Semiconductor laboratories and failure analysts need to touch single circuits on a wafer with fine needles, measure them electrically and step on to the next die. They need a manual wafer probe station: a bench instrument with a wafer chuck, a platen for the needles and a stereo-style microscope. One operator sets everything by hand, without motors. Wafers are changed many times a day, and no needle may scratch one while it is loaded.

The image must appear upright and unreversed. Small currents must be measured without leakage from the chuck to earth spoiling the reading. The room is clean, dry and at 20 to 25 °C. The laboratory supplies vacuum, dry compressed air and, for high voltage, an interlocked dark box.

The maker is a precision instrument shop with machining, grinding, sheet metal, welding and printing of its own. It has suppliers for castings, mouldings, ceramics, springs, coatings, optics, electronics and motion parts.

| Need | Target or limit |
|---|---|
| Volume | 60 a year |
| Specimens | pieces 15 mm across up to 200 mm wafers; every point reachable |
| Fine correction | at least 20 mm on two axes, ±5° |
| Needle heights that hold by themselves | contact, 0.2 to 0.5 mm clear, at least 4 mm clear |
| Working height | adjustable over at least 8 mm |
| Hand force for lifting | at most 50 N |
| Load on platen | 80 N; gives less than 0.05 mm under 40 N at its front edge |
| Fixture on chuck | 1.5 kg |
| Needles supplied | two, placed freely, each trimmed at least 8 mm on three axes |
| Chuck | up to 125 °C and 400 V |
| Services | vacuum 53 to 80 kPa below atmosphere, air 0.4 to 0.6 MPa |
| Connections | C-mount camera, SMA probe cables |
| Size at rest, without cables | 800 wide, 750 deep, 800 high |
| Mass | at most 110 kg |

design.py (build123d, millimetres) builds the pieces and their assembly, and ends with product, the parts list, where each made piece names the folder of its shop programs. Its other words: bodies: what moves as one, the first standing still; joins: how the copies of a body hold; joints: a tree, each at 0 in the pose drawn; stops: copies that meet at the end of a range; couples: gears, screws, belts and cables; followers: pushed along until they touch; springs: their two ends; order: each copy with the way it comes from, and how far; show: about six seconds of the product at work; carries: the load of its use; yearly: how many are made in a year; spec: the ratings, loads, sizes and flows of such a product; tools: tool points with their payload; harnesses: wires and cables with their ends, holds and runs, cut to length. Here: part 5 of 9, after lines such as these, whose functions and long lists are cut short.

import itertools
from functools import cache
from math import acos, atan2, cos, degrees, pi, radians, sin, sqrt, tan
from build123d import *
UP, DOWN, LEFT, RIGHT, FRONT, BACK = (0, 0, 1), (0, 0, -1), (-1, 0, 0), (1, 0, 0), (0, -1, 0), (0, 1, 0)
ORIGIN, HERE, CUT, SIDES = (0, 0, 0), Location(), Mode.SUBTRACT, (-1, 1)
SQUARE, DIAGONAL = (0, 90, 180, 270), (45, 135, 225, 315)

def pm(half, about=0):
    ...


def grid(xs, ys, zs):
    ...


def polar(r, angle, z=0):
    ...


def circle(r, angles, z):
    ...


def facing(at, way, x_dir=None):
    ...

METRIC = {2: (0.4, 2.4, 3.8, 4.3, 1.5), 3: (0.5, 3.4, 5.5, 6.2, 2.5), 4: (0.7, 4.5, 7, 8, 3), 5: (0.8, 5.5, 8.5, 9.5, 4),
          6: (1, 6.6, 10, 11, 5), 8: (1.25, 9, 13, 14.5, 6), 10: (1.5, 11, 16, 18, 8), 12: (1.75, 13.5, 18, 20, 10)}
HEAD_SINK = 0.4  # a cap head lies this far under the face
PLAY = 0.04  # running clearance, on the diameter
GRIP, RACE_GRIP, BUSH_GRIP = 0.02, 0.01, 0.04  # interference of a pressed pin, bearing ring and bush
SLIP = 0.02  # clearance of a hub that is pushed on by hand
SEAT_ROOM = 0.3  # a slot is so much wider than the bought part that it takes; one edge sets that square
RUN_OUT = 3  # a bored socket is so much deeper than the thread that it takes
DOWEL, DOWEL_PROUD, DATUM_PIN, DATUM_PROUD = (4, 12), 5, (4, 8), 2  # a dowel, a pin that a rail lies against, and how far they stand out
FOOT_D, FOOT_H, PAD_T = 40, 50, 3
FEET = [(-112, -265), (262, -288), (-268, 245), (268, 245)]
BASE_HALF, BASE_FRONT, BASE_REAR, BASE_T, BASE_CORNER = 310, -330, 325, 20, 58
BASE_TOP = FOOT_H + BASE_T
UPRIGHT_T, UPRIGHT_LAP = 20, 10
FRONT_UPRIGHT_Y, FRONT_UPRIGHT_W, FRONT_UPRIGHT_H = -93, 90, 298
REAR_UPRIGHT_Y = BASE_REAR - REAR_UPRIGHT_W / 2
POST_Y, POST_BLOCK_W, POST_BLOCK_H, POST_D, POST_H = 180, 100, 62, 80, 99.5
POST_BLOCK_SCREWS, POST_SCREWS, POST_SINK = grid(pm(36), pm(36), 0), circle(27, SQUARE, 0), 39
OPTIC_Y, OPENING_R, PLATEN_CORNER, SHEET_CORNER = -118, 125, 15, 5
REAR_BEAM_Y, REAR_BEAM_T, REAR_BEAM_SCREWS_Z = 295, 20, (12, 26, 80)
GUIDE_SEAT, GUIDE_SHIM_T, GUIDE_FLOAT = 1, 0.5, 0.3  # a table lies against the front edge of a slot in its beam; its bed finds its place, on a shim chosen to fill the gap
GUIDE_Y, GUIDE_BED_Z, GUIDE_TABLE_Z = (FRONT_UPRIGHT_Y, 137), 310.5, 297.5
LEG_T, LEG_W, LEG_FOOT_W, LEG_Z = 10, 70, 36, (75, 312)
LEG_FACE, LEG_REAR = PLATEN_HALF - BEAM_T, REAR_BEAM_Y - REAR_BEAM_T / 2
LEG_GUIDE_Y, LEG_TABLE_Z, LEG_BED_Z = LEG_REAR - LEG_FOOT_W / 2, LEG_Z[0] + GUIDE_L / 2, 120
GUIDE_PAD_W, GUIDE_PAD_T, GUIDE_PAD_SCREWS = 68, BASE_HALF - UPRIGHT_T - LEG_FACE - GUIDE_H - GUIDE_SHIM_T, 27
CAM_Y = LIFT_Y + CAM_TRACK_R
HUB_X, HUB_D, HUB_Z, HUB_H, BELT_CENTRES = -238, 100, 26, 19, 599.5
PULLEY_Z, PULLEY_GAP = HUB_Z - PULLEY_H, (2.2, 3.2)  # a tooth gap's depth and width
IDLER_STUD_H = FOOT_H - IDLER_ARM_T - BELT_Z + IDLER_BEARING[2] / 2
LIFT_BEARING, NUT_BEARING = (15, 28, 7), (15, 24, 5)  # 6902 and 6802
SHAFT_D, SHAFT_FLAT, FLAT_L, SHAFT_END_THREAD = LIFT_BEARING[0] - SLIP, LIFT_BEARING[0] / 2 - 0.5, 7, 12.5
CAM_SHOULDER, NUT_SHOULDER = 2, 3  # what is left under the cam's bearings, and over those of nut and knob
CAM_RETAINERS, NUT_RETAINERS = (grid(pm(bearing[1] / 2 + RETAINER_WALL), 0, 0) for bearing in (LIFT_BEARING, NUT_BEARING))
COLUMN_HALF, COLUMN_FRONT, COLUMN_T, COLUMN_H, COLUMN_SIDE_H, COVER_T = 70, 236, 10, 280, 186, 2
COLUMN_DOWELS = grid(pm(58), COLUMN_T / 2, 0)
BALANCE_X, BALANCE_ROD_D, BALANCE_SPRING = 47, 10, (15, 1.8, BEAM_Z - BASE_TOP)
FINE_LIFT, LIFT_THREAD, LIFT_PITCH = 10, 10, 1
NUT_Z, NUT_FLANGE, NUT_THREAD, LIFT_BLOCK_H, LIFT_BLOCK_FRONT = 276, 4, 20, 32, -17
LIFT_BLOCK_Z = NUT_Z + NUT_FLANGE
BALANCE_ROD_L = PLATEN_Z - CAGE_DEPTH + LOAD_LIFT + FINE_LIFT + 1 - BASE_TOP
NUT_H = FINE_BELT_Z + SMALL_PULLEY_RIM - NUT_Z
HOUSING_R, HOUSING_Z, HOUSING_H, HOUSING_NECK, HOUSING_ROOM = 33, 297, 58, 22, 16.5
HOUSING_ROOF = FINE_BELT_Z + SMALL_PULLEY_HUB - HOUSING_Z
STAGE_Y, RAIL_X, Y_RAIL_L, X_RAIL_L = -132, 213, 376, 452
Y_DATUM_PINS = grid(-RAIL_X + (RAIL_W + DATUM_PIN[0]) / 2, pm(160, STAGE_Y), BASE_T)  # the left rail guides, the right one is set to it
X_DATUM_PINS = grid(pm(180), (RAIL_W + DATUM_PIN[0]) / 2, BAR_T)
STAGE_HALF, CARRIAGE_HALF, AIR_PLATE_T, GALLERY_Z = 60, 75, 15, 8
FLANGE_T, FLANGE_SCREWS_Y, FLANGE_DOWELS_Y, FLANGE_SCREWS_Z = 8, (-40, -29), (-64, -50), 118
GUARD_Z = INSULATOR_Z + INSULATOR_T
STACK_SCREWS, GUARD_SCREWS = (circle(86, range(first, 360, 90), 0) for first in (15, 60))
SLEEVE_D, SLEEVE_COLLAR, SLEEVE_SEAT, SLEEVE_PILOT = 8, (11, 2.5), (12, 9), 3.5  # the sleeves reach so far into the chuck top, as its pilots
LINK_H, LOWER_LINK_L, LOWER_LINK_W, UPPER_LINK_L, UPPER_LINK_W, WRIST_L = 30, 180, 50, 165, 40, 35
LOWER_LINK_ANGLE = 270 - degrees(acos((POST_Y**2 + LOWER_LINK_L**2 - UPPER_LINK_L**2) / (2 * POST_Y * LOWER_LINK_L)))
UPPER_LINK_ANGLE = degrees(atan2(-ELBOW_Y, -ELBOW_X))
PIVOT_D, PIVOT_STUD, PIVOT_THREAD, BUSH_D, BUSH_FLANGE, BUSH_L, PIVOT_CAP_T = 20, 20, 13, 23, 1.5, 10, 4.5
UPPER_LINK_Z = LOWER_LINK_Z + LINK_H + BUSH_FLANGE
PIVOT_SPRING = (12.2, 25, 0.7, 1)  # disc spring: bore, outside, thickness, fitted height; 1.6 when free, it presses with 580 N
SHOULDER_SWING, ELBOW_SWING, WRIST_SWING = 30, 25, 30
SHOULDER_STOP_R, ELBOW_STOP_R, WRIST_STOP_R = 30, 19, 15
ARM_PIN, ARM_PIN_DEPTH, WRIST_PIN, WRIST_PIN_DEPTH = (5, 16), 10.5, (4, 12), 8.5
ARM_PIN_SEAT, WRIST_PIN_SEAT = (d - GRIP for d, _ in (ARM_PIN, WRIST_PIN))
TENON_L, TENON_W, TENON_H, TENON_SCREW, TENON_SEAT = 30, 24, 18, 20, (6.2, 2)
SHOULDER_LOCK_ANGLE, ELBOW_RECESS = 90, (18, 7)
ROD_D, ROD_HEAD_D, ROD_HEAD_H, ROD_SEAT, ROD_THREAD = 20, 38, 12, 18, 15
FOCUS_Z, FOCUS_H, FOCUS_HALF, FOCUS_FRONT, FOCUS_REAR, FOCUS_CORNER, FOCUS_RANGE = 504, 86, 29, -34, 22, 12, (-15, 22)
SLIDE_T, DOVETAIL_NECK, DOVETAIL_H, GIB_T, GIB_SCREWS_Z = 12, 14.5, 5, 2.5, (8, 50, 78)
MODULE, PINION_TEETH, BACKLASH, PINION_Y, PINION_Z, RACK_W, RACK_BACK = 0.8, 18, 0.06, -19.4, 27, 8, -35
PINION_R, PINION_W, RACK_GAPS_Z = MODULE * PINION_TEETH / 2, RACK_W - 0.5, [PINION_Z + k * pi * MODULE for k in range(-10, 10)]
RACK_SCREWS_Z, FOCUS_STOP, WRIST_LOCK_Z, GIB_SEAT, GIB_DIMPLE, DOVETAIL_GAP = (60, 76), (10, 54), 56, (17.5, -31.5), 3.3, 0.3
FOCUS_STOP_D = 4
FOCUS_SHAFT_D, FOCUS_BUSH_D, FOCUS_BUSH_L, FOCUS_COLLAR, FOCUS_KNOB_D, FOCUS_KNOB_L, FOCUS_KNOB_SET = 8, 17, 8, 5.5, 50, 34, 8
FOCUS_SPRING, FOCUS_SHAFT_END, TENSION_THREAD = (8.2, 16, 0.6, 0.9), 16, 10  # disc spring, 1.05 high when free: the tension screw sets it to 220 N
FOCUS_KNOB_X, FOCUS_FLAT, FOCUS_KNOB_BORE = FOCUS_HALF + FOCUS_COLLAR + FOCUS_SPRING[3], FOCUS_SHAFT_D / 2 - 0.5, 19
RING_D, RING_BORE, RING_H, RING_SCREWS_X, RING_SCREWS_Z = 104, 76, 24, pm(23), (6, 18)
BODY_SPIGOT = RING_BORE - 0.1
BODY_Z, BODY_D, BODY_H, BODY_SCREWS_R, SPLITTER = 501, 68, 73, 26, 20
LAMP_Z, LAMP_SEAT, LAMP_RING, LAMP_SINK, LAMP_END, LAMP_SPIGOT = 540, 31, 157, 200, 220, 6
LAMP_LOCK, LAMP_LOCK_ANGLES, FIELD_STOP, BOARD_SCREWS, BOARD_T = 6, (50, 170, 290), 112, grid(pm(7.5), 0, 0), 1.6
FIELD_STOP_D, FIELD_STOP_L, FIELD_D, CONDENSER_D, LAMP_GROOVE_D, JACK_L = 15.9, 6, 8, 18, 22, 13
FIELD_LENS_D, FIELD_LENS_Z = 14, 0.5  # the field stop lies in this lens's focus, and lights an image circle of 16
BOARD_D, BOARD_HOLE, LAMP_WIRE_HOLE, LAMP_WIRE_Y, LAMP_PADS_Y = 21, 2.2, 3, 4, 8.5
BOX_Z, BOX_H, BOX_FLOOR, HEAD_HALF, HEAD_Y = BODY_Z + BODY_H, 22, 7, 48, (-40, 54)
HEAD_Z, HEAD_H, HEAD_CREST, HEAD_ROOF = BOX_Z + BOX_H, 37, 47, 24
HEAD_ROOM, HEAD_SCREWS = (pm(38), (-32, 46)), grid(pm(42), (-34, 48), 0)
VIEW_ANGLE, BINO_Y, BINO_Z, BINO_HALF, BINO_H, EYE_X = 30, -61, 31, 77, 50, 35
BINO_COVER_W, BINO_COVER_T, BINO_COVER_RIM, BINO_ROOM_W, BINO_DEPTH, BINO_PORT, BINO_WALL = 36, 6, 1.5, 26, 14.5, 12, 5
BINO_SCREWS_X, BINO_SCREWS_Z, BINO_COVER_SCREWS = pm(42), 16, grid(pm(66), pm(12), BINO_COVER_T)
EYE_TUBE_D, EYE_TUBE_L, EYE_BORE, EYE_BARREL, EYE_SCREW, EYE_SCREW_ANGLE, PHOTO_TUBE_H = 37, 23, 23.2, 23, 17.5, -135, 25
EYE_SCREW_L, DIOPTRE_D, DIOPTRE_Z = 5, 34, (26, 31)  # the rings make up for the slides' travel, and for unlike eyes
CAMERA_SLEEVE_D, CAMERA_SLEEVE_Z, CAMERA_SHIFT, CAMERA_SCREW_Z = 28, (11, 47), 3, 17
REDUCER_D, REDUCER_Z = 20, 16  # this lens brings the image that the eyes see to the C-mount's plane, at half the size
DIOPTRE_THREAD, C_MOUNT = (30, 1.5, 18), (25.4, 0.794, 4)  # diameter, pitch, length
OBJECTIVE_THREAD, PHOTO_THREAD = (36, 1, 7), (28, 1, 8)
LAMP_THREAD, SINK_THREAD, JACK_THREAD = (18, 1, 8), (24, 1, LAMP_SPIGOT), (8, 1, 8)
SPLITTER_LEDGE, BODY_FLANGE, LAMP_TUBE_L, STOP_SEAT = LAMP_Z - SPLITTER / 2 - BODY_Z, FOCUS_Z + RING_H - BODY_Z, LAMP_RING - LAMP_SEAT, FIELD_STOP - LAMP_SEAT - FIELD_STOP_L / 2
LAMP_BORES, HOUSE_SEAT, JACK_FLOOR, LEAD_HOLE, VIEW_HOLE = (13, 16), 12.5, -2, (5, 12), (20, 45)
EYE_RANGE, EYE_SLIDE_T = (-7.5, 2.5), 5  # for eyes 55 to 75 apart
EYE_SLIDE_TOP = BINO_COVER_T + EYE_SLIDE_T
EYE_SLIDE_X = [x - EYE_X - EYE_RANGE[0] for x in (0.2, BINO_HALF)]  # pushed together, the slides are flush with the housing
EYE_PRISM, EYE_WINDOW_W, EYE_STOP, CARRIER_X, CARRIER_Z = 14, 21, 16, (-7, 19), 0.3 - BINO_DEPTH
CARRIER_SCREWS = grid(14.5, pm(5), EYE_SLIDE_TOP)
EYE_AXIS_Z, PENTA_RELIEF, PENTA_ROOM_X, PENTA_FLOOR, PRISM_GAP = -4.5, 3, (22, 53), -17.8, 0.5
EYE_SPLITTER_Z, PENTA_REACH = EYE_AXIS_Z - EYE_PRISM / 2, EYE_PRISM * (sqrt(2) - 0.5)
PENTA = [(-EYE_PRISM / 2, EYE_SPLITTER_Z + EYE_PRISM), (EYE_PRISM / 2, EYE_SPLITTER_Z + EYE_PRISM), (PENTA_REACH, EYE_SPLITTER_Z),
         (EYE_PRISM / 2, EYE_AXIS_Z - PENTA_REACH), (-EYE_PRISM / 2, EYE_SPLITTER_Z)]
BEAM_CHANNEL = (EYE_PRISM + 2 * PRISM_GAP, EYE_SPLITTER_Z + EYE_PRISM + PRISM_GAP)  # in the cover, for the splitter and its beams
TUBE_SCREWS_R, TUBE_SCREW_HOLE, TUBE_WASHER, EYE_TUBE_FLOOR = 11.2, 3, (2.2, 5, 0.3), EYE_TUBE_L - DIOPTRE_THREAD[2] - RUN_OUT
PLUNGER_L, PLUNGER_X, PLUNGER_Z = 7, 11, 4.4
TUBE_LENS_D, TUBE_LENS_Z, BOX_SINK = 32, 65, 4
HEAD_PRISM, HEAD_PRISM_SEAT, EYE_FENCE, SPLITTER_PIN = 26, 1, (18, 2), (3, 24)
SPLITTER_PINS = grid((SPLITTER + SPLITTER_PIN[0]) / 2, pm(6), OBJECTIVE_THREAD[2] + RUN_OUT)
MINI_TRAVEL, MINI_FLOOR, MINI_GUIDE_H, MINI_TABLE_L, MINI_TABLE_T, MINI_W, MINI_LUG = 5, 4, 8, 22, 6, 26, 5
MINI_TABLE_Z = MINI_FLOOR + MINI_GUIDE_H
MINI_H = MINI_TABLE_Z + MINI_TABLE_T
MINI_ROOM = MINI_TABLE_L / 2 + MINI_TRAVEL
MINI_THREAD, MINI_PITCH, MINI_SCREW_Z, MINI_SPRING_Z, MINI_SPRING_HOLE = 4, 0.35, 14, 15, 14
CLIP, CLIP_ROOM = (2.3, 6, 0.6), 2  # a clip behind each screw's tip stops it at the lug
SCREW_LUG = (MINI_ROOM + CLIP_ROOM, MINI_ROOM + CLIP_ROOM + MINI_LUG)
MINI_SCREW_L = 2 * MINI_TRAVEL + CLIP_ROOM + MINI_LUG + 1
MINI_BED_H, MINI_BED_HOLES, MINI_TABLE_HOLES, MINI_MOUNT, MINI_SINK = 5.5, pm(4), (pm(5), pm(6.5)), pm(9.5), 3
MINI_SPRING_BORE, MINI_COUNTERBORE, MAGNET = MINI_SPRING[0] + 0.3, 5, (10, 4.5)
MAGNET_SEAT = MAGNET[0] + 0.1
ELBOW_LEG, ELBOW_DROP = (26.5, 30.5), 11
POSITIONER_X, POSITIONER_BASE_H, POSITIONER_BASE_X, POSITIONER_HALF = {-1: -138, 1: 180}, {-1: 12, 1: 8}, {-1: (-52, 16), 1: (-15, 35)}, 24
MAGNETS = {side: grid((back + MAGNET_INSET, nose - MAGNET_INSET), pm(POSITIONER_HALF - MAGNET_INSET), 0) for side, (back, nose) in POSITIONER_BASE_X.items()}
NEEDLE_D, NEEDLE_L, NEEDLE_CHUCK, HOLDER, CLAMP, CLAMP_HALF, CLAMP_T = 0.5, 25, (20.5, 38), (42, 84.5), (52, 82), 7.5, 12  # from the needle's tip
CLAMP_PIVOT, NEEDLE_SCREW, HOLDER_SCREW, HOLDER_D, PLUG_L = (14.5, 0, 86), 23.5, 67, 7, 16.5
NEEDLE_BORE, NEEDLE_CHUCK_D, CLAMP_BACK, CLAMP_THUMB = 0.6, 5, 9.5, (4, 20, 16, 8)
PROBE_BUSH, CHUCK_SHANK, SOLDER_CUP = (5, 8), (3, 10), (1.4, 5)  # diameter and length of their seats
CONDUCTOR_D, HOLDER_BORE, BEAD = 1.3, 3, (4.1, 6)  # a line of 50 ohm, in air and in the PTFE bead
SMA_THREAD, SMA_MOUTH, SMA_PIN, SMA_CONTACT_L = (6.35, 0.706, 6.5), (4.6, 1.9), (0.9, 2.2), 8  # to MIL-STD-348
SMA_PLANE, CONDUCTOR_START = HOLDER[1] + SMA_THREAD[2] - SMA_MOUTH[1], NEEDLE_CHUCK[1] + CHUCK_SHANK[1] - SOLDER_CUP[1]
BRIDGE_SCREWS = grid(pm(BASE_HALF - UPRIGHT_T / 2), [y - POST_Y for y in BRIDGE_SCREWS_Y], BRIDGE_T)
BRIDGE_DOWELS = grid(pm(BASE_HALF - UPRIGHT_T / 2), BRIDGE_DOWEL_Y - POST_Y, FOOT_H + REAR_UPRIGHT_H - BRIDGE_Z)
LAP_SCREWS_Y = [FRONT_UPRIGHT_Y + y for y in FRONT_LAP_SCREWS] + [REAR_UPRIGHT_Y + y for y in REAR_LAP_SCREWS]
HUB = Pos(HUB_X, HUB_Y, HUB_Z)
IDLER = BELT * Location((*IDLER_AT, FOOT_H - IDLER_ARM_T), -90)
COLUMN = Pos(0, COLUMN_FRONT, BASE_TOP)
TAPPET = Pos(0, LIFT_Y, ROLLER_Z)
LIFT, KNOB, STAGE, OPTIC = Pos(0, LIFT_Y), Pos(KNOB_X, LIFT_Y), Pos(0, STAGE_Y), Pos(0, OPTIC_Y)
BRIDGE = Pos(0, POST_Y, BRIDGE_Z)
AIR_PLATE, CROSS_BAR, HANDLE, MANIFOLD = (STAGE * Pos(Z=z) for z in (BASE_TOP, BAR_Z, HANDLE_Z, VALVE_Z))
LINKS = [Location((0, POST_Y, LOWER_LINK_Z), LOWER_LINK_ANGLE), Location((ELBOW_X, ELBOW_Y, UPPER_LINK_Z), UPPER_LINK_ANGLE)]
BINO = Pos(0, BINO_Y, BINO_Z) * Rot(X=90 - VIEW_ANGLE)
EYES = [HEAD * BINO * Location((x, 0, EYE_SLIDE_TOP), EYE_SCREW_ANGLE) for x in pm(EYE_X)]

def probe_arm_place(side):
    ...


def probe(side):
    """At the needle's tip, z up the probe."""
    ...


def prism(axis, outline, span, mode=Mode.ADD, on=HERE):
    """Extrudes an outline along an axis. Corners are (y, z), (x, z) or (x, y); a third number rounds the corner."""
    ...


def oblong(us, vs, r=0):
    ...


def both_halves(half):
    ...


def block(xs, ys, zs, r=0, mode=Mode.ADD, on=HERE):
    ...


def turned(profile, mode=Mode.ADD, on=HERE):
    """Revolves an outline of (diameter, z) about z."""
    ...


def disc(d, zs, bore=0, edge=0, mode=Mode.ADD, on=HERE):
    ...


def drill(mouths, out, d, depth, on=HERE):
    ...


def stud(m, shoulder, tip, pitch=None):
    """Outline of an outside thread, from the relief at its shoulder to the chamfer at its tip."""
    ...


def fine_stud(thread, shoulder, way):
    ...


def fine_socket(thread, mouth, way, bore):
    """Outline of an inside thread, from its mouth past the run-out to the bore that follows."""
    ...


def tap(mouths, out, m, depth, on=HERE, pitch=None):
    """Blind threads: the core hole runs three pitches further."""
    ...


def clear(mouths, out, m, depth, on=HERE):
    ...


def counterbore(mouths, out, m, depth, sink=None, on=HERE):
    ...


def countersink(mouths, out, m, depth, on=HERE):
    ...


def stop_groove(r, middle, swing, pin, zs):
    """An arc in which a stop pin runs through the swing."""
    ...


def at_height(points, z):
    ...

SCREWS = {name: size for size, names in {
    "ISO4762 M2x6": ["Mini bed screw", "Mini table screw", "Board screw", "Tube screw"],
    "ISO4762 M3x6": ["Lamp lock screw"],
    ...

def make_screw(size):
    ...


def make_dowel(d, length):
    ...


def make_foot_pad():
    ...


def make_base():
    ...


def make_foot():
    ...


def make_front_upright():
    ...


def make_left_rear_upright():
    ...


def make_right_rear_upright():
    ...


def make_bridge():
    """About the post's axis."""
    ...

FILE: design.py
def make_post():
    with BuildPart() as part:
        disc(POST_D, (0, POST_H), edge=1)
        tap(POST_SCREWS, DOWN, 6, 15)
        tap([(0, 0, POST_H)], UP, 12, PIVOT_STUD + RUN_OUT)
        drill([polar(SHOULDER_STOP_R, LOWER_LINK_ANGLE, POST_H)], UP, ARM_PIN_SEAT, ARM_PIN_DEPTH)
    return part.part


@cache
def make_pivot_pin():
    d, top = PIVOT_D - PLAY, LINK_H + 2 * BUSH_FLANGE - 0.5
    with BuildPart() as part:
        turned([(0, -PIVOT_STUD), *stud(12, 0, -PIVOT_STUD)[::-1], (d, 0), (d, top - 0.5), (d - 1, top), (0, top)])
        tap([(0, 0, top)], UP, 6, PIVOT_THREAD)
        drill(grid(pm(6.5), 0, top), UP, 3, 4)  # for a pin spanner
    return part.part


@cache
def make_pivot_cap():
    d, spigot = PIVOT_SPRING[0] - 0.2, -PIVOT_SPRING[3] - 0.5
    with BuildPart() as part:
        turned([(0, spigot), (d, spigot), (d, 0), (28, 0), (28, PIVOT_CAP_T - 0.8), (26.4, PIVOT_CAP_T), (0, PIVOT_CAP_T)])
        countersink([(0, 0, PIVOT_CAP_T)], UP, 6, PIVOT_CAP_T - spigot)
    return part.part


def make_lower_link():
    with BuildPart() as part:
        with BuildSketch():
            with Locations((LOWER_LINK_L / 2, 0)):
                SlotCenterToCenter(LOWER_LINK_L, LOWER_LINK_W)
        extrude(amount=LINK_H)
        drill([ORIGIN], DOWN, BUSH_D, LINK_H)
        drill([(LOWER_LINK_L, 0, 0)], DOWN, 12, LINK_H)
        drill([(LOWER_LINK_L, 0, 0)], DOWN, *ELBOW_RECESS)
        drill([(LOWER_LINK_W, 0, LINK_H / 2)], RIGHT, 5, LOWER_LINK_W, Rot(0, 0, SHOULDER_LOCK_ANGLE))
        stop_groove(SHOULDER_STOP_R, 0, 2 * SHOULDER_SWING, ARM_PIN[0], (0, 5))
        drill([polar(ELBOW_STOP_R, UPPER_LINK_ANGLE - LOWER_LINK_ANGLE, LINK_H)], UP, ARM_PIN_SEAT, ARM_PIN_DEPTH, Pos(LOWER_LINK_L, 0))
    return part.part


def make_upper_link():
    end = UPPER_LINK_L - WRIST_L
    with BuildPart() as part:
        disc(UPPER_LINK_W, (0, LINK_H))
        block((0, end), pm(UPPER_LINK_W / 2), (0, LINK_H))
        drill([ORIGIN], DOWN, BUSH_D, LINK_H)
        prism("X", oblong(pm(TENON_W / 2), pm(TENON_H / 2, LINK_H / 2), 5.5), (end - TENON_L - 1, end), CUT)
        drill([(end - TENON_SCREW, -UPPER_LINK_W / 2, LINK_H / 2)], FRONT, 6, 10)
        stop_groove(ELBOW_STOP_R, 0, 2 * ELBOW_SWING, ARM_PIN[0], (0, 5))
    return part.part


def make_wrist_head():
    half, fit = UPPER_LINK_W / 2 + 1, PLAY / 2
    with BuildPart() as part:
        block((-WRIST_L, 28), pm(half), (0, LINK_H), 3)
        prism("X", oblong(pm(TENON_W / 2 - fit), pm(TENON_H / 2 - fit, LINK_H / 2), 5.5), (-WRIST_L - TENON_L, -WRIST_L))
        drill([(-WRIST_L - TENON_SCREW, -TENON_W / 2, LINK_H / 2)], FRONT, *TENON_SEAT)  # the thumb screw's seat
        drill([ORIGIN], DOWN, ROD_D, ROD_SEAT)
        counterbore([(0, 0, LINK_H)], UP, 8, LINK_H)
    return part.part


def make_drop_rod():
    top = UPPER_LINK_Z + ROD_SEAT - FOCUS_Z
    with BuildPart() as part:
        turned([(0, -ROD_HEAD_H), (ROD_HEAD_D - 8, -ROD_HEAD_H), (ROD_HEAD_D, 4 - ROD_HEAD_H), (ROD_HEAD_D, 0), (ROD_D - PLAY, 0), (ROD_D - PLAY, top - 0.5), (ROD_D - 1, top), (0, top)])
        tap([(0, 0, top)], UP, 8, ROD_THREAD)
        drill([(0, WRIST_STOP_R, 0)], UP, WRIST_PIN_SEAT, WRIST_PIN_DEPTH)
    return part.part


def dovetail_flank(depth):
    """The point of the 60 degree flank that lies so far behind the focus body's front."""
    return (DOVETAIL_NECK + depth * tan(radians(30)), FOCUS_FRONT + depth)


def make_focus_body():
    (neck, front), (wide, floor) = dovetail_flank(0), dovetail_flank(DOVETAIL_H + DOVETAIL_GAP)
    fit, (stop_x, stop_z) = PLAY, FOCUS_STOP
    with BuildPart() as part:
        prism("Z", both_halves([(FOCUS_HALF, front), (FOCUS_HALF, FOCUS_REAR, FOCUS_CORNER)]), (0, FOCUS_H))
        prism("Z", [(-neck - fit, front), (neck + fit + GIB_T, front), (wide + fit + GIB_T, floor), (-wide - fit, floor)], (0, FOCUS_H), CUT)
        block(pm(RACK_W / 2 + 1), (front, PINION_Y - PINION_R + 1.7), (0, FOCUS_H), mode=CUT)
        drill([ORIGIN], DOWN, ROD_D, FOCUS_H)
        drill([(FOCUS_HALF, PINION_Y, PINION_Z)], RIGHT, FOCUS_BUSH_D, 2 * FOCUS_HALF)
        drill(grid(FOCUS_HALF, GIB_SEAT[1], GIB_SCREWS_Z), RIGHT, 3, FOCUS_HALF - neck)
        drill([(0, FOCUS_REAR, WRIST_LOCK_Z)], BACK, 6, FOCUS_REAR)
        stop_groove(WRIST_STOP_R, 90, 2 * WRIST_SWING, WRIST_PIN[0], (0, 5))
        with BuildSketch(Plane.XZ.offset(-floor)):
            with Locations((stop_x, stop_z + sum(FOCUS_RANGE) / 2)):
                SlotOverall(FOCUS_RANGE[1] - FOCUS_RANGE[0] + FOCUS_STOP_D, FOCUS_STOP_D + 0.4, rotation=90)
        extrude(amount=-FOCUS_STOP_D, mode=CUT)
    return part.part


def make_focus_slide():
    front, (stop_x, stop_z) = FOCUS_FRONT - SLIDE_T, FOCUS_STOP
    with BuildPart() as part:
        prism("Z", both_halves([(FOCUS_HALF, front), (FOCUS_HALF, FOCUS_FRONT - PLAY), dovetail_flank(-PLAY), dovetail_flank(DOVETAIL_H)]), (0, FOCUS_H))
        block(pm(RACK_W / 2), (RACK_BACK, 0), (0, FOCUS_H), mode=CUT)
        counterbore(grid(0, front, RACK_SCREWS_Z), FRONT, 3, SLIDE_T + DOVETAIL_H)
        drill([(stop_x, front, stop_z)], FRONT, FOCUS_STOP_D, SLIDE_T + DOVETAIL_H)
        drill([(stop_x, front, stop_z)], FRONT, METRIC[FOCUS_STOP_D][3], FOCUS_STOP_D + HEAD_SINK)
        counterbore(grid(RING_SCREWS_X, FOCUS_FRONT, RING_SCREWS_Z), BACK, 4, SLIDE_T)
    return part.part


def make_gib():
    (near, front), (far, rear) = dovetail_flank(0.2), dovetail_flank(DOVETAIL_H - 0.2)
    with BuildPart() as part:
        prism("Z", [(near + PLAY, front), (near + GIB_T - 0.2, front), (far + GIB_T - 0.2, rear), (far + PLAY, rear)], (0, FOCUS_H))
        drill(grid(GIB_SEAT[0] + 4, GIB_SEAT[1], GIB_SCREWS_Z), RIGHT, GIB_DIMPLE, 4)
    return part.part


def make_rack():
    line, slope = PINION_Y - PINION_R, tan(radians(20))
    tip, root, quarter = line + MODULE, line - 1.25 * MODULE, pi * MODULE / 4
    with BuildPart() as part:
        block(pm((RACK_W - PLAY) / 2), (RACK_BACK, tip), (0, FOCUS_H))
        with BuildSketch(Plane.YZ):
            with Locations([(0, z) for z in RACK_GAPS_Z]):
                wide, narrow = quarter + MODULE * slope, quarter - 1.25 * MODULE * slope
                Polygon((root, -narrow), (tip, -wide), (tip, wide), (root, narrow), align=None)
        extrude(amount=RACK_W, both=True, mode=CUT)
        drill(grid(0, RACK_BACK, RACK_SCREWS_Z), FRONT, 3, tip - RACK_BACK)
    return part.part


def make_pinion_shaft():
    base, root, tip = PINION_R * cos(radians(20)), PINION_R - 1.25 * MODULE, PINION_R + MODULE

    def flank(r, side):
        involute = lambda radius: tan(acos(base / radius)) - acos(base / radius)
        half = (pi * MODULE / 2 - BACKLASH) / (2 * PINION_R) + involute(PINION_R) - involute(max(r, base))
        return polar(r, side * degrees(half))[:2]

    with BuildPart() as part:
        with BuildSketch(mode=Mode.PRIVATE) as tooth:
            with BuildLine():
                for side in SIDES:
                    ThreePointArc(*(flank(r, side) for r in (base, PINION_R, tip)))
                Line(flank(tip, -1), flank(tip, 1))
                Polyline(flank(base, -1), flank(root - 1, -1), flank(root - 1, 1), flank(base, 1))
            make_face()
        with BuildSketch():
            Circle(root)
            with PolarLocations(0, PINION_TEETH):
                add(tooth.sketch)
        extrude(amount=PINION_W / 2, both=True)
        disc(12, pm(FOCUS_HALF - FOCUS_BUSH_L - 0.1))
        disc(FOCUS_SHAFT_D - PLAY, pm(FOCUS_KNOB_X + FOCUS_SHAFT_END), edge=0.5)
        tap([(0, 0, FOCUS_KNOB_X + FOCUS_SHAFT_END)], UP, 4, TENSION_THREAD)
        for side in SIDES:
            block((-FOCUS_SHAFT_D, -FOCUS_FLAT), pm(3), pm(FLAT_L / 2, side * (FOCUS_KNOB_X + FOCUS_KNOB_SET)), mode=CUT)
    return part.part


@cache
def make_focus_bush():
    d = FOCUS_BUSH_D + BUSH_GRIP
    with BuildPart() as part:
        turned([(FOCUS_SHAFT_D, -FOCUS_BUSH_L), (d - 0.6, -FOCUS_BUSH_L), (d, 0.8 - FOCUS_BUSH_L), (d, 0), (25, 0), (25, FOCUS_COLLAR), (FOCUS_SHAFT_D, FOCUS_COLLAR)])
    return part.part


def focus_knob():
    d, end = FOCUS_KNOB_D, FOCUS_KNOB_L
    turned([(0, 0), (d - 2, 0), (d, 1), (d - 2, end - 2), (d - 6, end), (d - 14, end), (d - 16, end - 1), (0, end - 1)])
    drill([ORIGIN], DOWN, FOCUS_SHAFT_D, FOCUS_KNOB_BORE)
    drill([(d / 2, 0, FOCUS_KNOB_SET)], RIGHT, 5, d / 2)
    drill([(d / 2, 0, FOCUS_KNOB_SET)], RIGHT, 5.5, 9)


def make_focus_knob():
    with BuildPart() as part:
        focus_knob()
    return part.part


def make_tension_knob():
    """The right focus knob: a screw draws it along the shaft against the disc springs, and then its set screw is tightened."""
    with BuildPart() as part:
        focus_knob()
        countersink([(0, 0, FOCUS_KNOB_L - 1)], UP, 4, FOCUS_KNOB_L - FOCUS_KNOB_BORE)
    return part.part


def make_ring_holder():
    rear = FOCUS_FRONT - SLIDE_T - OPTIC_Y
    with BuildPart() as part:
        with BuildSketch() as outline:
            Circle(RING_D / 2)
            Polygon(*both_halves([(15, 0), (15, rear - 10), (FOCUS_HALF, rear - 10), (FOCUS_HALF, rear)]), align=None)
            fillet([v for v in outline.vertices() if abs(abs(v.X) - 15) < 0.01], 3.5)
            Circle(RING_BORE / 2, mode=CUT)
        extrude(amount=RING_H)
        drill(grid(RING_SCREWS_X, rear, RING_SCREWS_Z), BACK, 4, 10)
        drill([(RING_D / 2, 0, RING_H / 2)], RIGHT, 5, 16)
    return part.part


# ---------------------------------------------------------------- microscope

def make_scope_body():
    spigot, flange, ledge = BODY_SPIGOT, BODY_FLANGE, SPLITTER_LEDGE
    with BuildPart() as part:
        turned([(spigot - 2, 0), (spigot, 1), (spigot, flange), (94, flange), (94, flange + 2), (BODY_D, flange + 4), (BODY_D, BODY_H),
                (TUBE_LENS_D + 0.1, BODY_H), (TUBE_LENS_D + 0.1, TUBE_LENS_Z), (30, TUBE_LENS_Z), (30, ledge), (18, ledge), *fine_socket(OBJECTIVE_THREAD, 0, 1, 18)[::-1]])
        prism("X", oblong(pm(12), (flange - 6, LAMP_Z - BODY_Z + 12), 5.5), (-50, -LAMP_SEAT), CUT)
        drill([(-LAMP_SEAT, 0, LAMP_Z - BODY_Z)], LEFT, LAMP_THREAD[0], LAMP_THREAD[2] + RUN_OUT)
        drill([(-LAMP_SEAT, 0, LAMP_Z - BODY_Z)], LEFT, 17, LAMP_SEAT - 10)
        tap(circle(BODY_SCREWS_R, DIAGONAL, BODY_H), UP, 4, 10)
        drill(SPLITTER_PINS, DOWN, SPLITTER_PIN[0] - GRIP, SPLITTER_PIN[1])
    return part.part


def make_prism_box():
    with BuildPart() as part:
        block(pm(HEAD_HALF), HEAD_Y, (0, BOX_H), 2)
        block(*HEAD_ROOM, (BOX_FLOOR, BOX_H), 10, CUT)
        half, edge = (HEAD_PRISM + SEAT_ROOM) / 2, HEAD_PRISM / 2 + SLIP
        prism("Z", both_halves([(half, -edge - 6, 3), (half, edge)]), (BOX_FLOOR - HEAD_PRISM_SEAT, BOX_FLOOR), CUT)  # its rear edge sets the prism square
        drill(grid(pm(half - 1.5), edge - 1.5, BOX_FLOOR), UP, 6, HEAD_PRISM_SEAT)  # corner reliefs
        drill([ORIGIN], DOWN, 22, BOX_FLOOR)
        counterbore(circle(BODY_SCREWS_R, DIAGONAL, BOX_FLOOR), UP, 4, BOX_FLOOR, BOX_SINK)
        counterbore(HEAD_SCREWS, DOWN, 3, BOX_H)
    return part.part


def make_head_cover():
    front, rear = HEAD_Y
    with BuildPart() as part:
        block(pm(HEAD_HALF), HEAD_Y, (0, HEAD_CREST), 2)
        prism("X", [(rear, 27), (20, HEAD_H), (-22, HEAD_H, 8), (front + 3, HEAD_CREST), (rear, HEAD_CREST)], pm(HEAD_HALF), CUT)  # the valley rounded
        block(*HEAD_ROOM, (0, HEAD_ROOF), 10, CUT)
        drill([(0, 0, HEAD_H)], UP, PHOTO_THREAD[0], HEAD_H)
        drill([ORIGIN], UP, *VIEW_HOLE, BINO)
        tap(HEAD_SCREWS, DOWN, 3, 8)
        tap(grid(BINO_SCREWS_X, front, BINO_SCREWS_Z), FRONT, 4, 9)
    return part.part


def make_binocular_housing():
    low, high = ((BINO * Pos(0, v, 0)).position for v in pm(BINO_H / 2))
    back, reach = HEAD_Y[0], EYE_X + EYE_RANGE[1] + CARRIER_X[1]
    slope, mouth = tan(radians(VIEW_ANGLE)), round(low.Y) - 1
    with BuildPart() as part:
        prism("X", [(low.Y, low.Z), (back - 10, 0), (back, 0), (back, high.Z - (back - high.Y) * slope), (high.Y, high.Z)], pm(BINO_HALF))
        # Room for the prisms, with a fence on either side of the splitter, which is cemented against the lower one
        block(pm(reach + 2.5), pm(BINO_ROOM_W / 2), (EYE_SPLITTER_Z + EYE_FENCE[1], 0), 5.5, CUT, BINO)
        for side in SIDES:
            block((side * EYE_FENCE[0] / 2, side * (reach + 2.5)), pm(BINO_ROOM_W / 2), (-BINO_DEPTH, 0), 5.5, CUT, BINO)
            block([side * x for x in PENTA_ROOM_X], pm(EYE_PRISM / 2 + PRISM_GAP), (PENTA_FLOOR, 0), 5.5, CUT, BINO)
        block(pm(EYE_FENCE[0]), (-EYE_PRISM / 2 - SLIP, EYE_PRISM / 2 + SEAT_ROOM), (EYE_SPLITTER_Z, 0), mode=CUT, on=BINO)
        drill([ORIGIN], UP, BINO_PORT, 2 * BINO_DEPTH, BINO)
        counterbore(grid(BINO_SCREWS_X, mouth, BINO_SCREWS_Z), FRONT, 4, back - mouth, back - mouth - BINO_WALL)
        tap(at_height(BINO_COVER_SCREWS, 0), UP, 3, 7.5, BINO)
    return part.part


def make_binocular_cover():
    """Closes the housing, and guides the eyepiece slides by its edges."""
    window = [EYE_X + end + x for end, x in zip(EYE_RANGE, CARRIER_X)]
    with BuildPart() as part:
        block(pm(BINO_HALF), pm(BINO_H / 2), (0, BINO_COVER_RIM))
        block(pm(BINO_HALF), pm((BINO_COVER_W - PLAY) / 2), (0, BINO_COVER_T))
        for turn in (0, 180):
            block(window, pm(EYE_WINDOW_W / 2), (0, BINO_COVER_T), 2, CUT, Rot(Z=turn))  # its ends stop the prism carrier
        block(pm(EYE_X), pm(BEAM_CHANNEL[0] / 2), (0, BEAM_CHANNEL[1]), mode=CUT)
        counterbore(BINO_COVER_SCREWS, UP, 3, BINO_COVER_T)
    return part.part


@cache
def make_eyepiece_slide():
    """One half of the binocular's face; its lips run on the cover's edges."""
    with BuildPart() as part:
        block(EYE_SLIDE_X, pm(BINO_H / 2), (BINO_COVER_T, EYE_SLIDE_TOP))
        for side in SIDES:
            block((EYE_SLIDE_X[0], BINO_HALF - EYE_X), (side * BINO_COVER_W / 2, side * BINO_H / 2), (BINO_COVER_RIM + 0.2, BINO_COVER_T))
        drill([ORIGIN], DOWN, EYE_STOP, EYE_SLIDE_TOP)
        drill(circle(TUBE_SCREWS_R, DIAGONAL, EYE_SLIDE_TOP), UP, 2, EYE_SLIDE_T)
        countersink(CARRIER_SCREWS, UP, 3, EYE_SLIDE_T)
        drill([(PLUNGER_X, BINO_H / 2, PLUNGER_Z)], BACK, 3, (BINO_H - BINO_COVER_W) / 2)  # for the spring plunger
    return part.part


@cache
def make_prism_carrier():
    """Hangs under its slide and keeps it on the cover; the prism is cemented flat on its cheek, with two faces in a vee."""
    _, (edge, top), (x, z), _, _ = PENTA
    lip = 2
    nest = [(-EYE_PRISM, BINO_COVER_T), (edge, BINO_COVER_T), (edge, top), (x, z), (x - lip, z - lip), (x - lip, CARRIER_Z), (-EYE_PRISM, CARRIER_Z)]
    with BuildPart() as part:
        block(CARRIER_X, pm(BINO_ROOM_W / 2 - 0.5), (CARRIER_Z, -PLAY), 2)
        block(CARRIER_X, pm(EYE_WINDOW_W / 2 - 0.3), (CARRIER_Z, BINO_COVER_T), 2)
        prism("Y", nest, (-EYE_PRISM / 2, BINO_ROOM_W / 2), CUT)
        drill([(x, BINO_ROOM_W / 2, z)], BACK, PENTA_RELIEF, BINO_ROOM_W)
        tap(at_height(CARRIER_SCREWS, BINO_COVER_T), UP, 3, 6.5)
    return part.part


@cache
def make_eyepiece_tube():
    d, top = EYE_TUBE_D, EYE_TUBE_L
    with BuildPart() as part:
        turned([(EYE_STOP, 0), (d, 0), (d, top - 3), (DIOPTRE_D, top - 1.5), (DIOPTRE_D, top), *fine_socket(DIOPTRE_THREAD, top, -1, EYE_STOP)])
        drill([(d / 2, 0, EYE_SCREW)], RIGHT, 3, d / 2)
        drill(circle(TUBE_SCREWS_R, SQUARE, 0), DOWN, TUBE_SCREW_HOLE, EYE_TUBE_FLOOR)
    return part.part


@cache
def make_dioptre_ring():
    """Takes eyepieces of 23.2, and screws in and out of its tube."""
    d, (low, top) = DIOPTRE_D, DIOPTRE_Z
    with BuildPart() as part:
        turned([(EYE_BORE, low - DIOPTRE_THREAD[2]), *fine_stud(DIOPTRE_THREAD, low, -1)[::-1], (d, low), (d, top - 1), (d - 2, top), (EYE_BORE, top)])
        drill([(-d / 2, 0, sum(DIOPTRE_Z) / 2)], LEFT, 2, d / 2)
    return part.part


def make_photo_tube():
    top, floor, bore = PHOTO_TUBE_H, CAMERA_SLEEVE_Z[0] - CAMERA_SHIFT, CAMERA_SLEEVE_D
    with BuildPart() as part:
        turned([(20, -PHOTO_THREAD[2]), *fine_stud(PHOTO_THREAD, 0, -1)[::-1], (34, 0), (34, top - 2), (30, top), (bore, top), (bore, floor), (20, floor)])
        drill([(0, 17, CAMERA_SCREW_Z)], BACK, 3, 5)
    return part.part

def make_camera_sleeve():
    """Ends in a C-mount: 1 inch, 32 threads."""
    d, (low, top), seat, bore = CAMERA_SLEEVE_D - PLAY, CAMERA_SLEEVE_Z, REDUCER_D + 0.1, REDUCER_D - 2
    with BuildPart() as part:
        turned([(bore, low), (d - 1, low), (d, low + 0.5), (d, top), *fine_stud(C_MOUNT, top, 1), (seat, top + C_MOUNT[2]), (seat, REDUCER_Z), (bore, REDUCER_Z)])
    return part.part


def make_port_cap():
    with BuildPart() as part:
        disc(31, (0, 8), edge=0.8)
        turned([(0, 0), *fine_socket(C_MOUNT, 0, 1, 0)], CUT)
    return part.part


def make_illuminator_tube():
    """z runs from the microscope's body toward the lamp."""
    ring, stop, lens, (narrow, wide) = LAMP_TUBE_L, STOP_SEAT, CONDENSER_D + 0.1, LAMP_BORES
    with BuildPart() as part:
        turned([(narrow, -LAMP_THREAD[2]), *fine_stud(LAMP_THREAD, 0, -1)[::-1], (22, 0), (22, 53), (29, 59), (29, ring), (24 - PLAY, ring), (24 - PLAY, ring + 3), (LAMP_GROOVE_D, ring + 4),
                (LAMP_GROOVE_D, ring + 8), (24 - PLAY, ring + 9), (24 - PLAY, ring + 12), (lens, ring + 12), (lens, ring), (wide, ring), (wide, stop), (narrow, stop)])
        drill([(0, 14.5, FIELD_STOP - LAMP_SEAT)], BACK, 3, 8)
        drill([(0, 0, FIELD_LENS_Z)], UP, FIELD_LENS_D + 0.1, FIELD_LENS_Z + LAMP_THREAD[2])
    return part.part


def make_field_stop():
    with BuildPart() as part:
        turned([(FIELD_D, 0), (FIELD_STOP_D, 0), (FIELD_STOP_D, FIELD_STOP_L), (LAMP_BORES[0], FIELD_STOP_L), (FIELD_D, 0.5)])
    return part.part


def make_lamp_house():
    end = LAMP_SINK - LAMP_RING
    with BuildPart() as part:
        turned([(24, 0), (31, 0), (32, 0.5), (32, 11.5), (31, 12), (28, 12), (28, end), *fine_socket(SINK_THREAD, end, -1, 22), (22, HOUSE_SEAT), (24, HOUSE_SEAT)])
        for angle in LAMP_LOCK_ANGLES:
            drill([(16, 0, LAMP_LOCK)], RIGHT, 3, 6, Rot(0, 0, angle))
    return part.part


def make_heat_sink():
    end = LAMP_END - LAMP_SINK
    with BuildPart() as part:
        turned([(0, -LAMP_SPIGOT), *fine_stud(SINK_THREAD, 0, -1)[::-1], (29, 0), (29, end), *fine_socket(JACK_THREAD, end, -1, 0)[:3], (7, JACK_FLOOR), (0, JACK_FLOOR)])
        drill([(0, -LAMP_WIRE_Y, -LAMP_SPIGOT)], DOWN, *LEAD_HOLE)
        for z in (3.5, 9.5, 15.5):
            disc(30, pm(1.5, z), 20, mode=CUT)
        tap(at_height(BOARD_SCREWS, -LAMP_SPIGOT), DOWN, 2, 5.5)
    return part.part


def make_lamp_board():
    with BuildPart() as part:
        disc(BOARD_D, (0, BOARD_T))
        drill(BOARD_SCREWS, DOWN, BOARD_HOLE, BOARD_T)
        drill([(0, LAMP_WIRE_Y, 0)], DOWN, LAMP_WIRE_HOLE, BOARD_T)
    return part.part


# ---------------------------------------------------------------- positioners

def positioner_base(side):
    block(POSITIONER_BASE_X[side], pm(POSITIONER_HALF), (0, 8), 2)
    drill(MAGNETS[side], DOWN, MAGNET_SEAT, MAGNET[1])
    drill(grid(0, MINI_MOUNT, POSITIONER_BASE_H[side]), UP, 3, POSITIONER_BASE_H[side])


def make_left_positioner_base():
    with BuildPart() as part:
        block(pm(MINI_W / 2), pm(MINI_ROOM + MINI_LUG), (0, POSITIONER_BASE_H[-1]))
        positioner_base(-1)
    return part.part


def make_right_positioner_base():
    with BuildPart() as part:
        positioner_base(1)
        block((24, 40), pm(11), (0, POSITIONER_BASE_H[1]), 3, CUT)  # room for the Z slide
    return part.part


@cache
def make_cradle():
    """The fixed half of one axis: its screw runs in the lug at +x, its spring bears on the other."""
    start, end, top = -MINI_ROOM - MINI_LUG, SCREW_LUG[1], MINI_H - 0.5
    with BuildPart() as part:
        block((start, end), pm(MINI_W / 2), (0, MINI_FLOOR), 1)
        for side, lug in zip(SIDES, ((start, -MINI_ROOM), SCREW_LUG)):
            block(lug, pm(4), (MINI_FLOOR, top))
            block((start + 1, end - 1), (side * 10, side * MINI_W / 2), (MINI_FLOOR, MINI_FLOOR + 2))
        drill([(end, 0, MINI_SCREW_Z)], RIGHT, MINI_THREAD, MINI_LUG)
        drill(grid(MINI_BED_HOLES, 0, 0), DOWN, 2, MINI_FLOOR)
        countersink(grid(MINI_MOUNT, 0, MINI_FLOOR), UP, 3, MINI_FLOOR)
    return part.part


def mini_table_holes(on=HERE, cover=0):
    mouths = grid(*MINI_TABLE_HOLES, MINI_TABLE_T + cover)
    clear(mouths, UP, 2, MINI_TABLE_T + cover, on)
    drill(mouths, UP, MINI_COUNTERBORE, MINI_SINK + cover, on)
    drill([(-MINI_TABLE_L / 2, 0, MINI_SPRING_Z - MINI_TABLE_Z)], LEFT, MINI_SPRING_BORE, MINI_SPRING_HOLE, on)


@cache
def make_mini_table():
    with BuildPart() as part:
        block(pm(MINI_TABLE_L / 2), pm(MINI_W / 2), (0, MINI_TABLE_T))
        mini_table_holes()
        drill(grid(0, MINI_MOUNT, 0), DOWN, 3, MINI_TABLE_T)
    return part.part


@cache
def make_elbow_table():
    """The X table, which reaches round its lug and turns down to carry the Z slide."""
    half, (inner, outer), top = MINI_TABLE_L / 2, ELBOW_LEG, MINI_TABLE_T
    low, high = pm(half, -ELBOW_DROP)
    with BuildPart() as part:
        prism("Y", [(-half, 0), (inner, 0), (inner, low), (outer + top, low), (outer + top, high), (outer, high), (outer, top), (-half, top)], pm(MINI_W / 2))
        block((half, inner), pm(7), (0, top), 2, CUT)
        drill([(outer, 0, MINI_SPRING_Z - MINI_TABLE_Z)], RIGHT, MINI_SPRING_BORE, outer - half)
        mini_table_holes(Rot(0, 0, 180))
        mini_table_holes(facing((outer + top, 0, -ELBOW_DROP), LEFT, UP), outer - inner)
    return part.part


@cache
def make_adjuster(d, length):
    groove, _, thickness = CLIP
    with BuildPart() as part:
        turned([(0, 0), (1.5, 0), (MINI_THREAD - 0.5, 0.5), *stud(MINI_THREAD, MINI_SCREW_L, CLIP_ROOM + 0.3, MINI_PITCH)[::-1], (0, MINI_SCREW_L)])
        disc(MINI_THREAD, (CLIP_ROOM - thickness - 0.05, CLIP_ROOM), groove, mode=CUT)
        disc(d, (MINI_SCREW_L, MINI_SCREW_L + length), edge=0.6)
    return part.part


def make_thumbwheel():
    return make_adjuster(12, 3)


def make_knob_screw():
    return make_adjuster(15, 10)


def make_thimble_screw():
    return make_adjuster(8, 15)


def make_long_thimble_screw():
    return make_adjuster(9, 36)


def probe_arm(side):
    """From the back of the Z cradle, x toward the chuck; the tongue lies behind the clamp."""
    x, _, z = (probe_arm_place(side).inverse() * probe(side) * Pos(CLAMP_PIVOT)).position
    face, back = -side * CLAMP_T / 2, -side * (CLAMP_T / 2 + 8)
    block((0, x - 17), (-face, back), pm(13))
    prism("Y", [(x - 17, -13), (x + 7, z - 8, 4), (x + 7, z + 8, 4), (x - 17, 13)], (face, back))
    tap(grid(0, 0, MINI_MOUNT), LEFT, 3, 6)
    drill([(x, face, z)], (0, side, 0), 4, 8)


def make_left_probe_arm():
    with BuildPart() as part:
        probe_arm(-1)
    return part.part


def make_right_probe_arm():
    with BuildPart() as part:
        probe_arm(1)
    return part.part


@cache
def make_probe_clamp():
    """z runs up the probe from the needle's tip."""
    (low, high), (x, _, z), half = CLAMP, CLAMP_PIVOT, CLAMP_HALF
    with BuildPart() as part:
        prism("Y", [(-CLAMP_BACK, low), (half, low), (x + 8, low + 10), (x + 8, z + 7, 5), (half, z + 7, 2), (half, high, 2), (-CLAMP_BACK, high)], pm(CLAMP_T / 2))
        drill([(0, 0, high)], UP, HOLDER_D, high - low)
        clear([(x, CLAMP_T / 2, z)], BACK, 4, CLAMP_T)
        drill([(-CLAMP_BACK, 0, HOLDER_SCREW)], LEFT, 3, CLAMP_BACK)
    return part.part


@cache
def make_probe_holder():
    """The screen of the coaxial probe; it ends as an SMA jack: 1/4 inch, 36 threads."""
    (start, end), d, (seat, depth), (bead, length) = HOLDER, HOLDER_D - PLAY, PROBE_BUSH, BEAD
    mouth = [(0, 0, end + SMA_THREAD[2])]
    with BuildPart() as part:
        turned([(HOLDER_BORE, start), (d, start), (d, CLAMP[1]), (9, CLAMP[1]), (9, end), *fine_stud(SMA_THREAD, end, 1), (HOLDER_BORE, end + SMA_THREAD[2])])
        drill([(0, 0, start)], DOWN, seat, depth + 1)
        drill(mouth, UP, *SMA_MOUTH)
        drill(mouth, UP, bead, SMA_MOUTH[1] + length)
    return part.part


@cache
def make_probe_bush():
    """Carries the needle chuck, insulated from the holder."""
    nose, collar, seat, end = NEEDLE_CHUCK[1], HOLDER[0], PROBE_BUSH[0] - PLAY, HOLDER[0] + PROBE_BUSH[1]
    with BuildPart() as part:
        turned([(CHUCK_SHANK[0], nose), (NEEDLE_CHUCK_D, nose), (HOLDER_D - 0.2, collar - 1), (HOLDER_D - 0.2, collar), (seat, collar), (seat, end - 0.6), (seat - 0.4, end), (CHUCK_SHANK[0], end)])
    return part.part


@cache
def make_needle_chuck():
    """Takes a needle of 0.5 between two set screws; the conductor is soldered into its shank."""
    (nose, collar), d, shank, end = NEEDLE_CHUCK, NEEDLE_CHUCK_D, CHUCK_SHANK[0] - PLAY, NEEDLE_CHUCK[1] + CHUCK_SHANK[1]
    with BuildPart() as part:
        turned([(0, nose), (d - 1.5, nose), (d, nose + 1.5), (d, collar), (shank, collar), (shank, end - 0.6), (shank - 0.4, end), (0, end)])
        drill([(0, 0, nose)], DOWN, NEEDLE_BORE, NEEDLE_L - nose)
        drill([(-d / 2, 0, NEEDLE_SCREW)], LEFT, 2, d)
        drill([(0, 0, end)], UP, *SOLDER_CUP)
    return part.part


@cache
def make_probe_conductor():
    """The SMA contact is soldered on its tip."""
    (pin, length), shoulder = SMA_PIN, SMA_PLANE - SMA_CONTACT_L
    with BuildPart() as part:
        disc(CONDUCTOR_D, (CONDUCTOR_START, shoulder))
        disc(pin - 2 * PLAY, (shoulder, shoulder + length))
    return part.part


@cache
def make_probe_bead():
    d, length = BEAD
    with BuildPart() as part:
        disc(d + 2 * BUSH_GRIP, (SMA_PLANE - length, SMA_PLANE), CONDUCTOR_D, 0.3)
    return part.part


# ---------------------------------------------------------------- assembly

def screws(name, on, mouths, out, sink=0):
    """Screws whose heads bear so far under the mouths of their holes."""
    return [on * facing(mouth, out) * Pos(Z=-sink) * make_screw(SCREWS[name]) for mouth in mouths]


def sunk(name, on, mouths, out):
    """Cap screws in their counterbores."""
    return screws(name, on, mouths, out, int(SCREWS[name].split("M")[1].split("x")[0]) + HEAD_SINK)


def pressing(name, on, tips, out):
    """Screws whose tips bear at these points."""
    return screws(name, on, tips, out, -int(SCREWS[name].split("x")[1]))


def level(z):
    return STAGE * Pos(Z=z)


if __name__ == "__main__":
    lift_bearings = [HUB, HUB * Pos(Z=HUB_H - LIFT_BEARING[2]), Pos(0, CAM_Y, FOOT_H + CAM_SHOULDER), Pos(0, CAM_Y, BASE_TOP - LIFT_BEARING[2])]
    nut_bearings = [LIFT * Pos(Z=LIFT_BLOCK_Z), LIFT * Pos(Z=LIFT_BLOCK_Z + LIFT_BLOCK_H - NUT_SHOULDER - NUT_BEARING[2]),
                    KNOB * Pos(Z=HOUSING_Z + HOUSING_ROOF), KNOB * Pos(Z=HOUSING_Z + HOUSING_H - NUT_SHOULDER - NUT_BEARING[2])]
    retainers = [*(Pos(0, CAM_Y, BASE_TOP) * Pos(at) for at in CAM_RETAINERS), *(nut_bearings[0] * facing(at, DOWN) for at in NUT_RETAINERS),
                 nut_bearings[2] * facing(NUT_RETAINERS[1], DOWN)]
    idler = IDLER * Pos(Z=-IDLER_STUD_H)
    shaft_ends = [place * Rot(X=180) for place in (HUB, Pos(0, CAM_Y, PULLEY_Z), idler)]
    dowels = [on * Pos(mouth) for on, mouths in ((COLUMN, COLUMN_DOWELS), (BRIDGE, BRIDGE_DOWELS)) for mouth in mouths]
    dowels += [STAGE * facing((side * STAGE_HALF, y, FLANGE_SCREWS_Z), (side, 0, 0)) for side in SIDES for y in FLANGE_DOWELS_Y]
    datum_pins = [on * Pos(mouth) for on, mouths in ((Pos(Z=FOOT_H), Y_DATUM_PINS), (CROSS_BAR, X_DATUM_PINS)) for mouth in mouths]
    guides = [facing((side * (BASE_HALF - UPRIGHT_T + GUIDE_SEAT), y, 0), (-side, 0, 0), UP) for side in SIDES for y in GUIDE_Y]
    tappet_guide = facing((0, COLUMN_FRONT + COLUMN_T, 0), BACK, UP)
    roller = TAPPET * facing(ORIGIN, BACK)
    lift_stop = LIFT * Pos(Z=NUT_Z + NUT_H + FINE_LIFT)
    y_rails = [Location((x, STAGE_Y, BASE_TOP), 90) for x in pm(RAIL_X)]
    pivot_springs = [link * Pos(Z=LINK_H + BUSH_FLANGE) for link in LINKS]
    pivot_caps = [place * Pos(Z=PIVOT_SPRING[3]) for place in pivot_springs]
    legs = {side: Pos(X=side * (LEG_FACE - LEG_T / 2)) for side in SIDES}
    guide_pads = [facing((side * (BASE_HALF - UPRIGHT_T), LEG_GUIDE_Y, LEG_BED_Z), (-side, 0, 0), UP) for side in SIDES]
    leg_guides = [pad * Pos(Z=GUIDE_PAD_T + GUIDE_SHIM_T) for pad in guide_pads]
    cages = [Pos(x, REAR_BEAM_Y, BASE_TOP + BALANCE_ROD_L) for x in pm(BALANCE_X)]
    sleeves = [level(GUARD_Z + SLEEVE_SEAT[1]) * Pos(at) for at in STACK_SCREWS]
    stack_washers = [place * facing((0, 0, -SLEEVE_COLLAR[1]), DOWN) for place in sleeves]
    tube_washers = [eye * Pos(at) for eye in EYES for at in circle(TUBE_SCREWS_R, SQUARE, EYE_TUBE_FLOOR)]
    assembly = Compound(children=[
        Pos(Z=FOOT_H) * make_base(),  # Base-1
        *[Pos(x, y, PAD_T) * make_foot() for x, y in FEET],  # Foot
        *[Pos(x, y, PAD_T) * make_foot_pad() for x, y in FEET],  # Foot pad
        *[Location((side * BASE_HALF, FRONT_UPRIGHT_Y, FOOT_H), 90 + 90 * side) * make_front_upright() for side in SIDES],  # Front upright
        Pos(-BASE_HALF, REAR_UPRIGHT_Y, FOOT_H) * make_left_rear_upright(),  # Left rear upright-1
        Pos(BASE_HALF, REAR_UPRIGHT_Y, FOOT_H) * make_right_rear_upright(),  # Right rear upright-1
        *[s for side in SIDES for s in sunk("Upright screw", HERE, grid(side * BASE_HALF, LAP_SCREWS_Y, FOOT_H + BASE_T / 2), (side, 0, 0))],  # Upright screw
        BRIDGE * make_bridge(),  # Bridge-1
        *sunk("Bridge screw", BRIDGE, BRIDGE_SCREWS, UP),  # Bridge screw
        *[place * Pos(Z=DOWEL_PROUD - DOWEL[1]) * make_dowel(*DOWEL) for place in dowels],  # Dowel
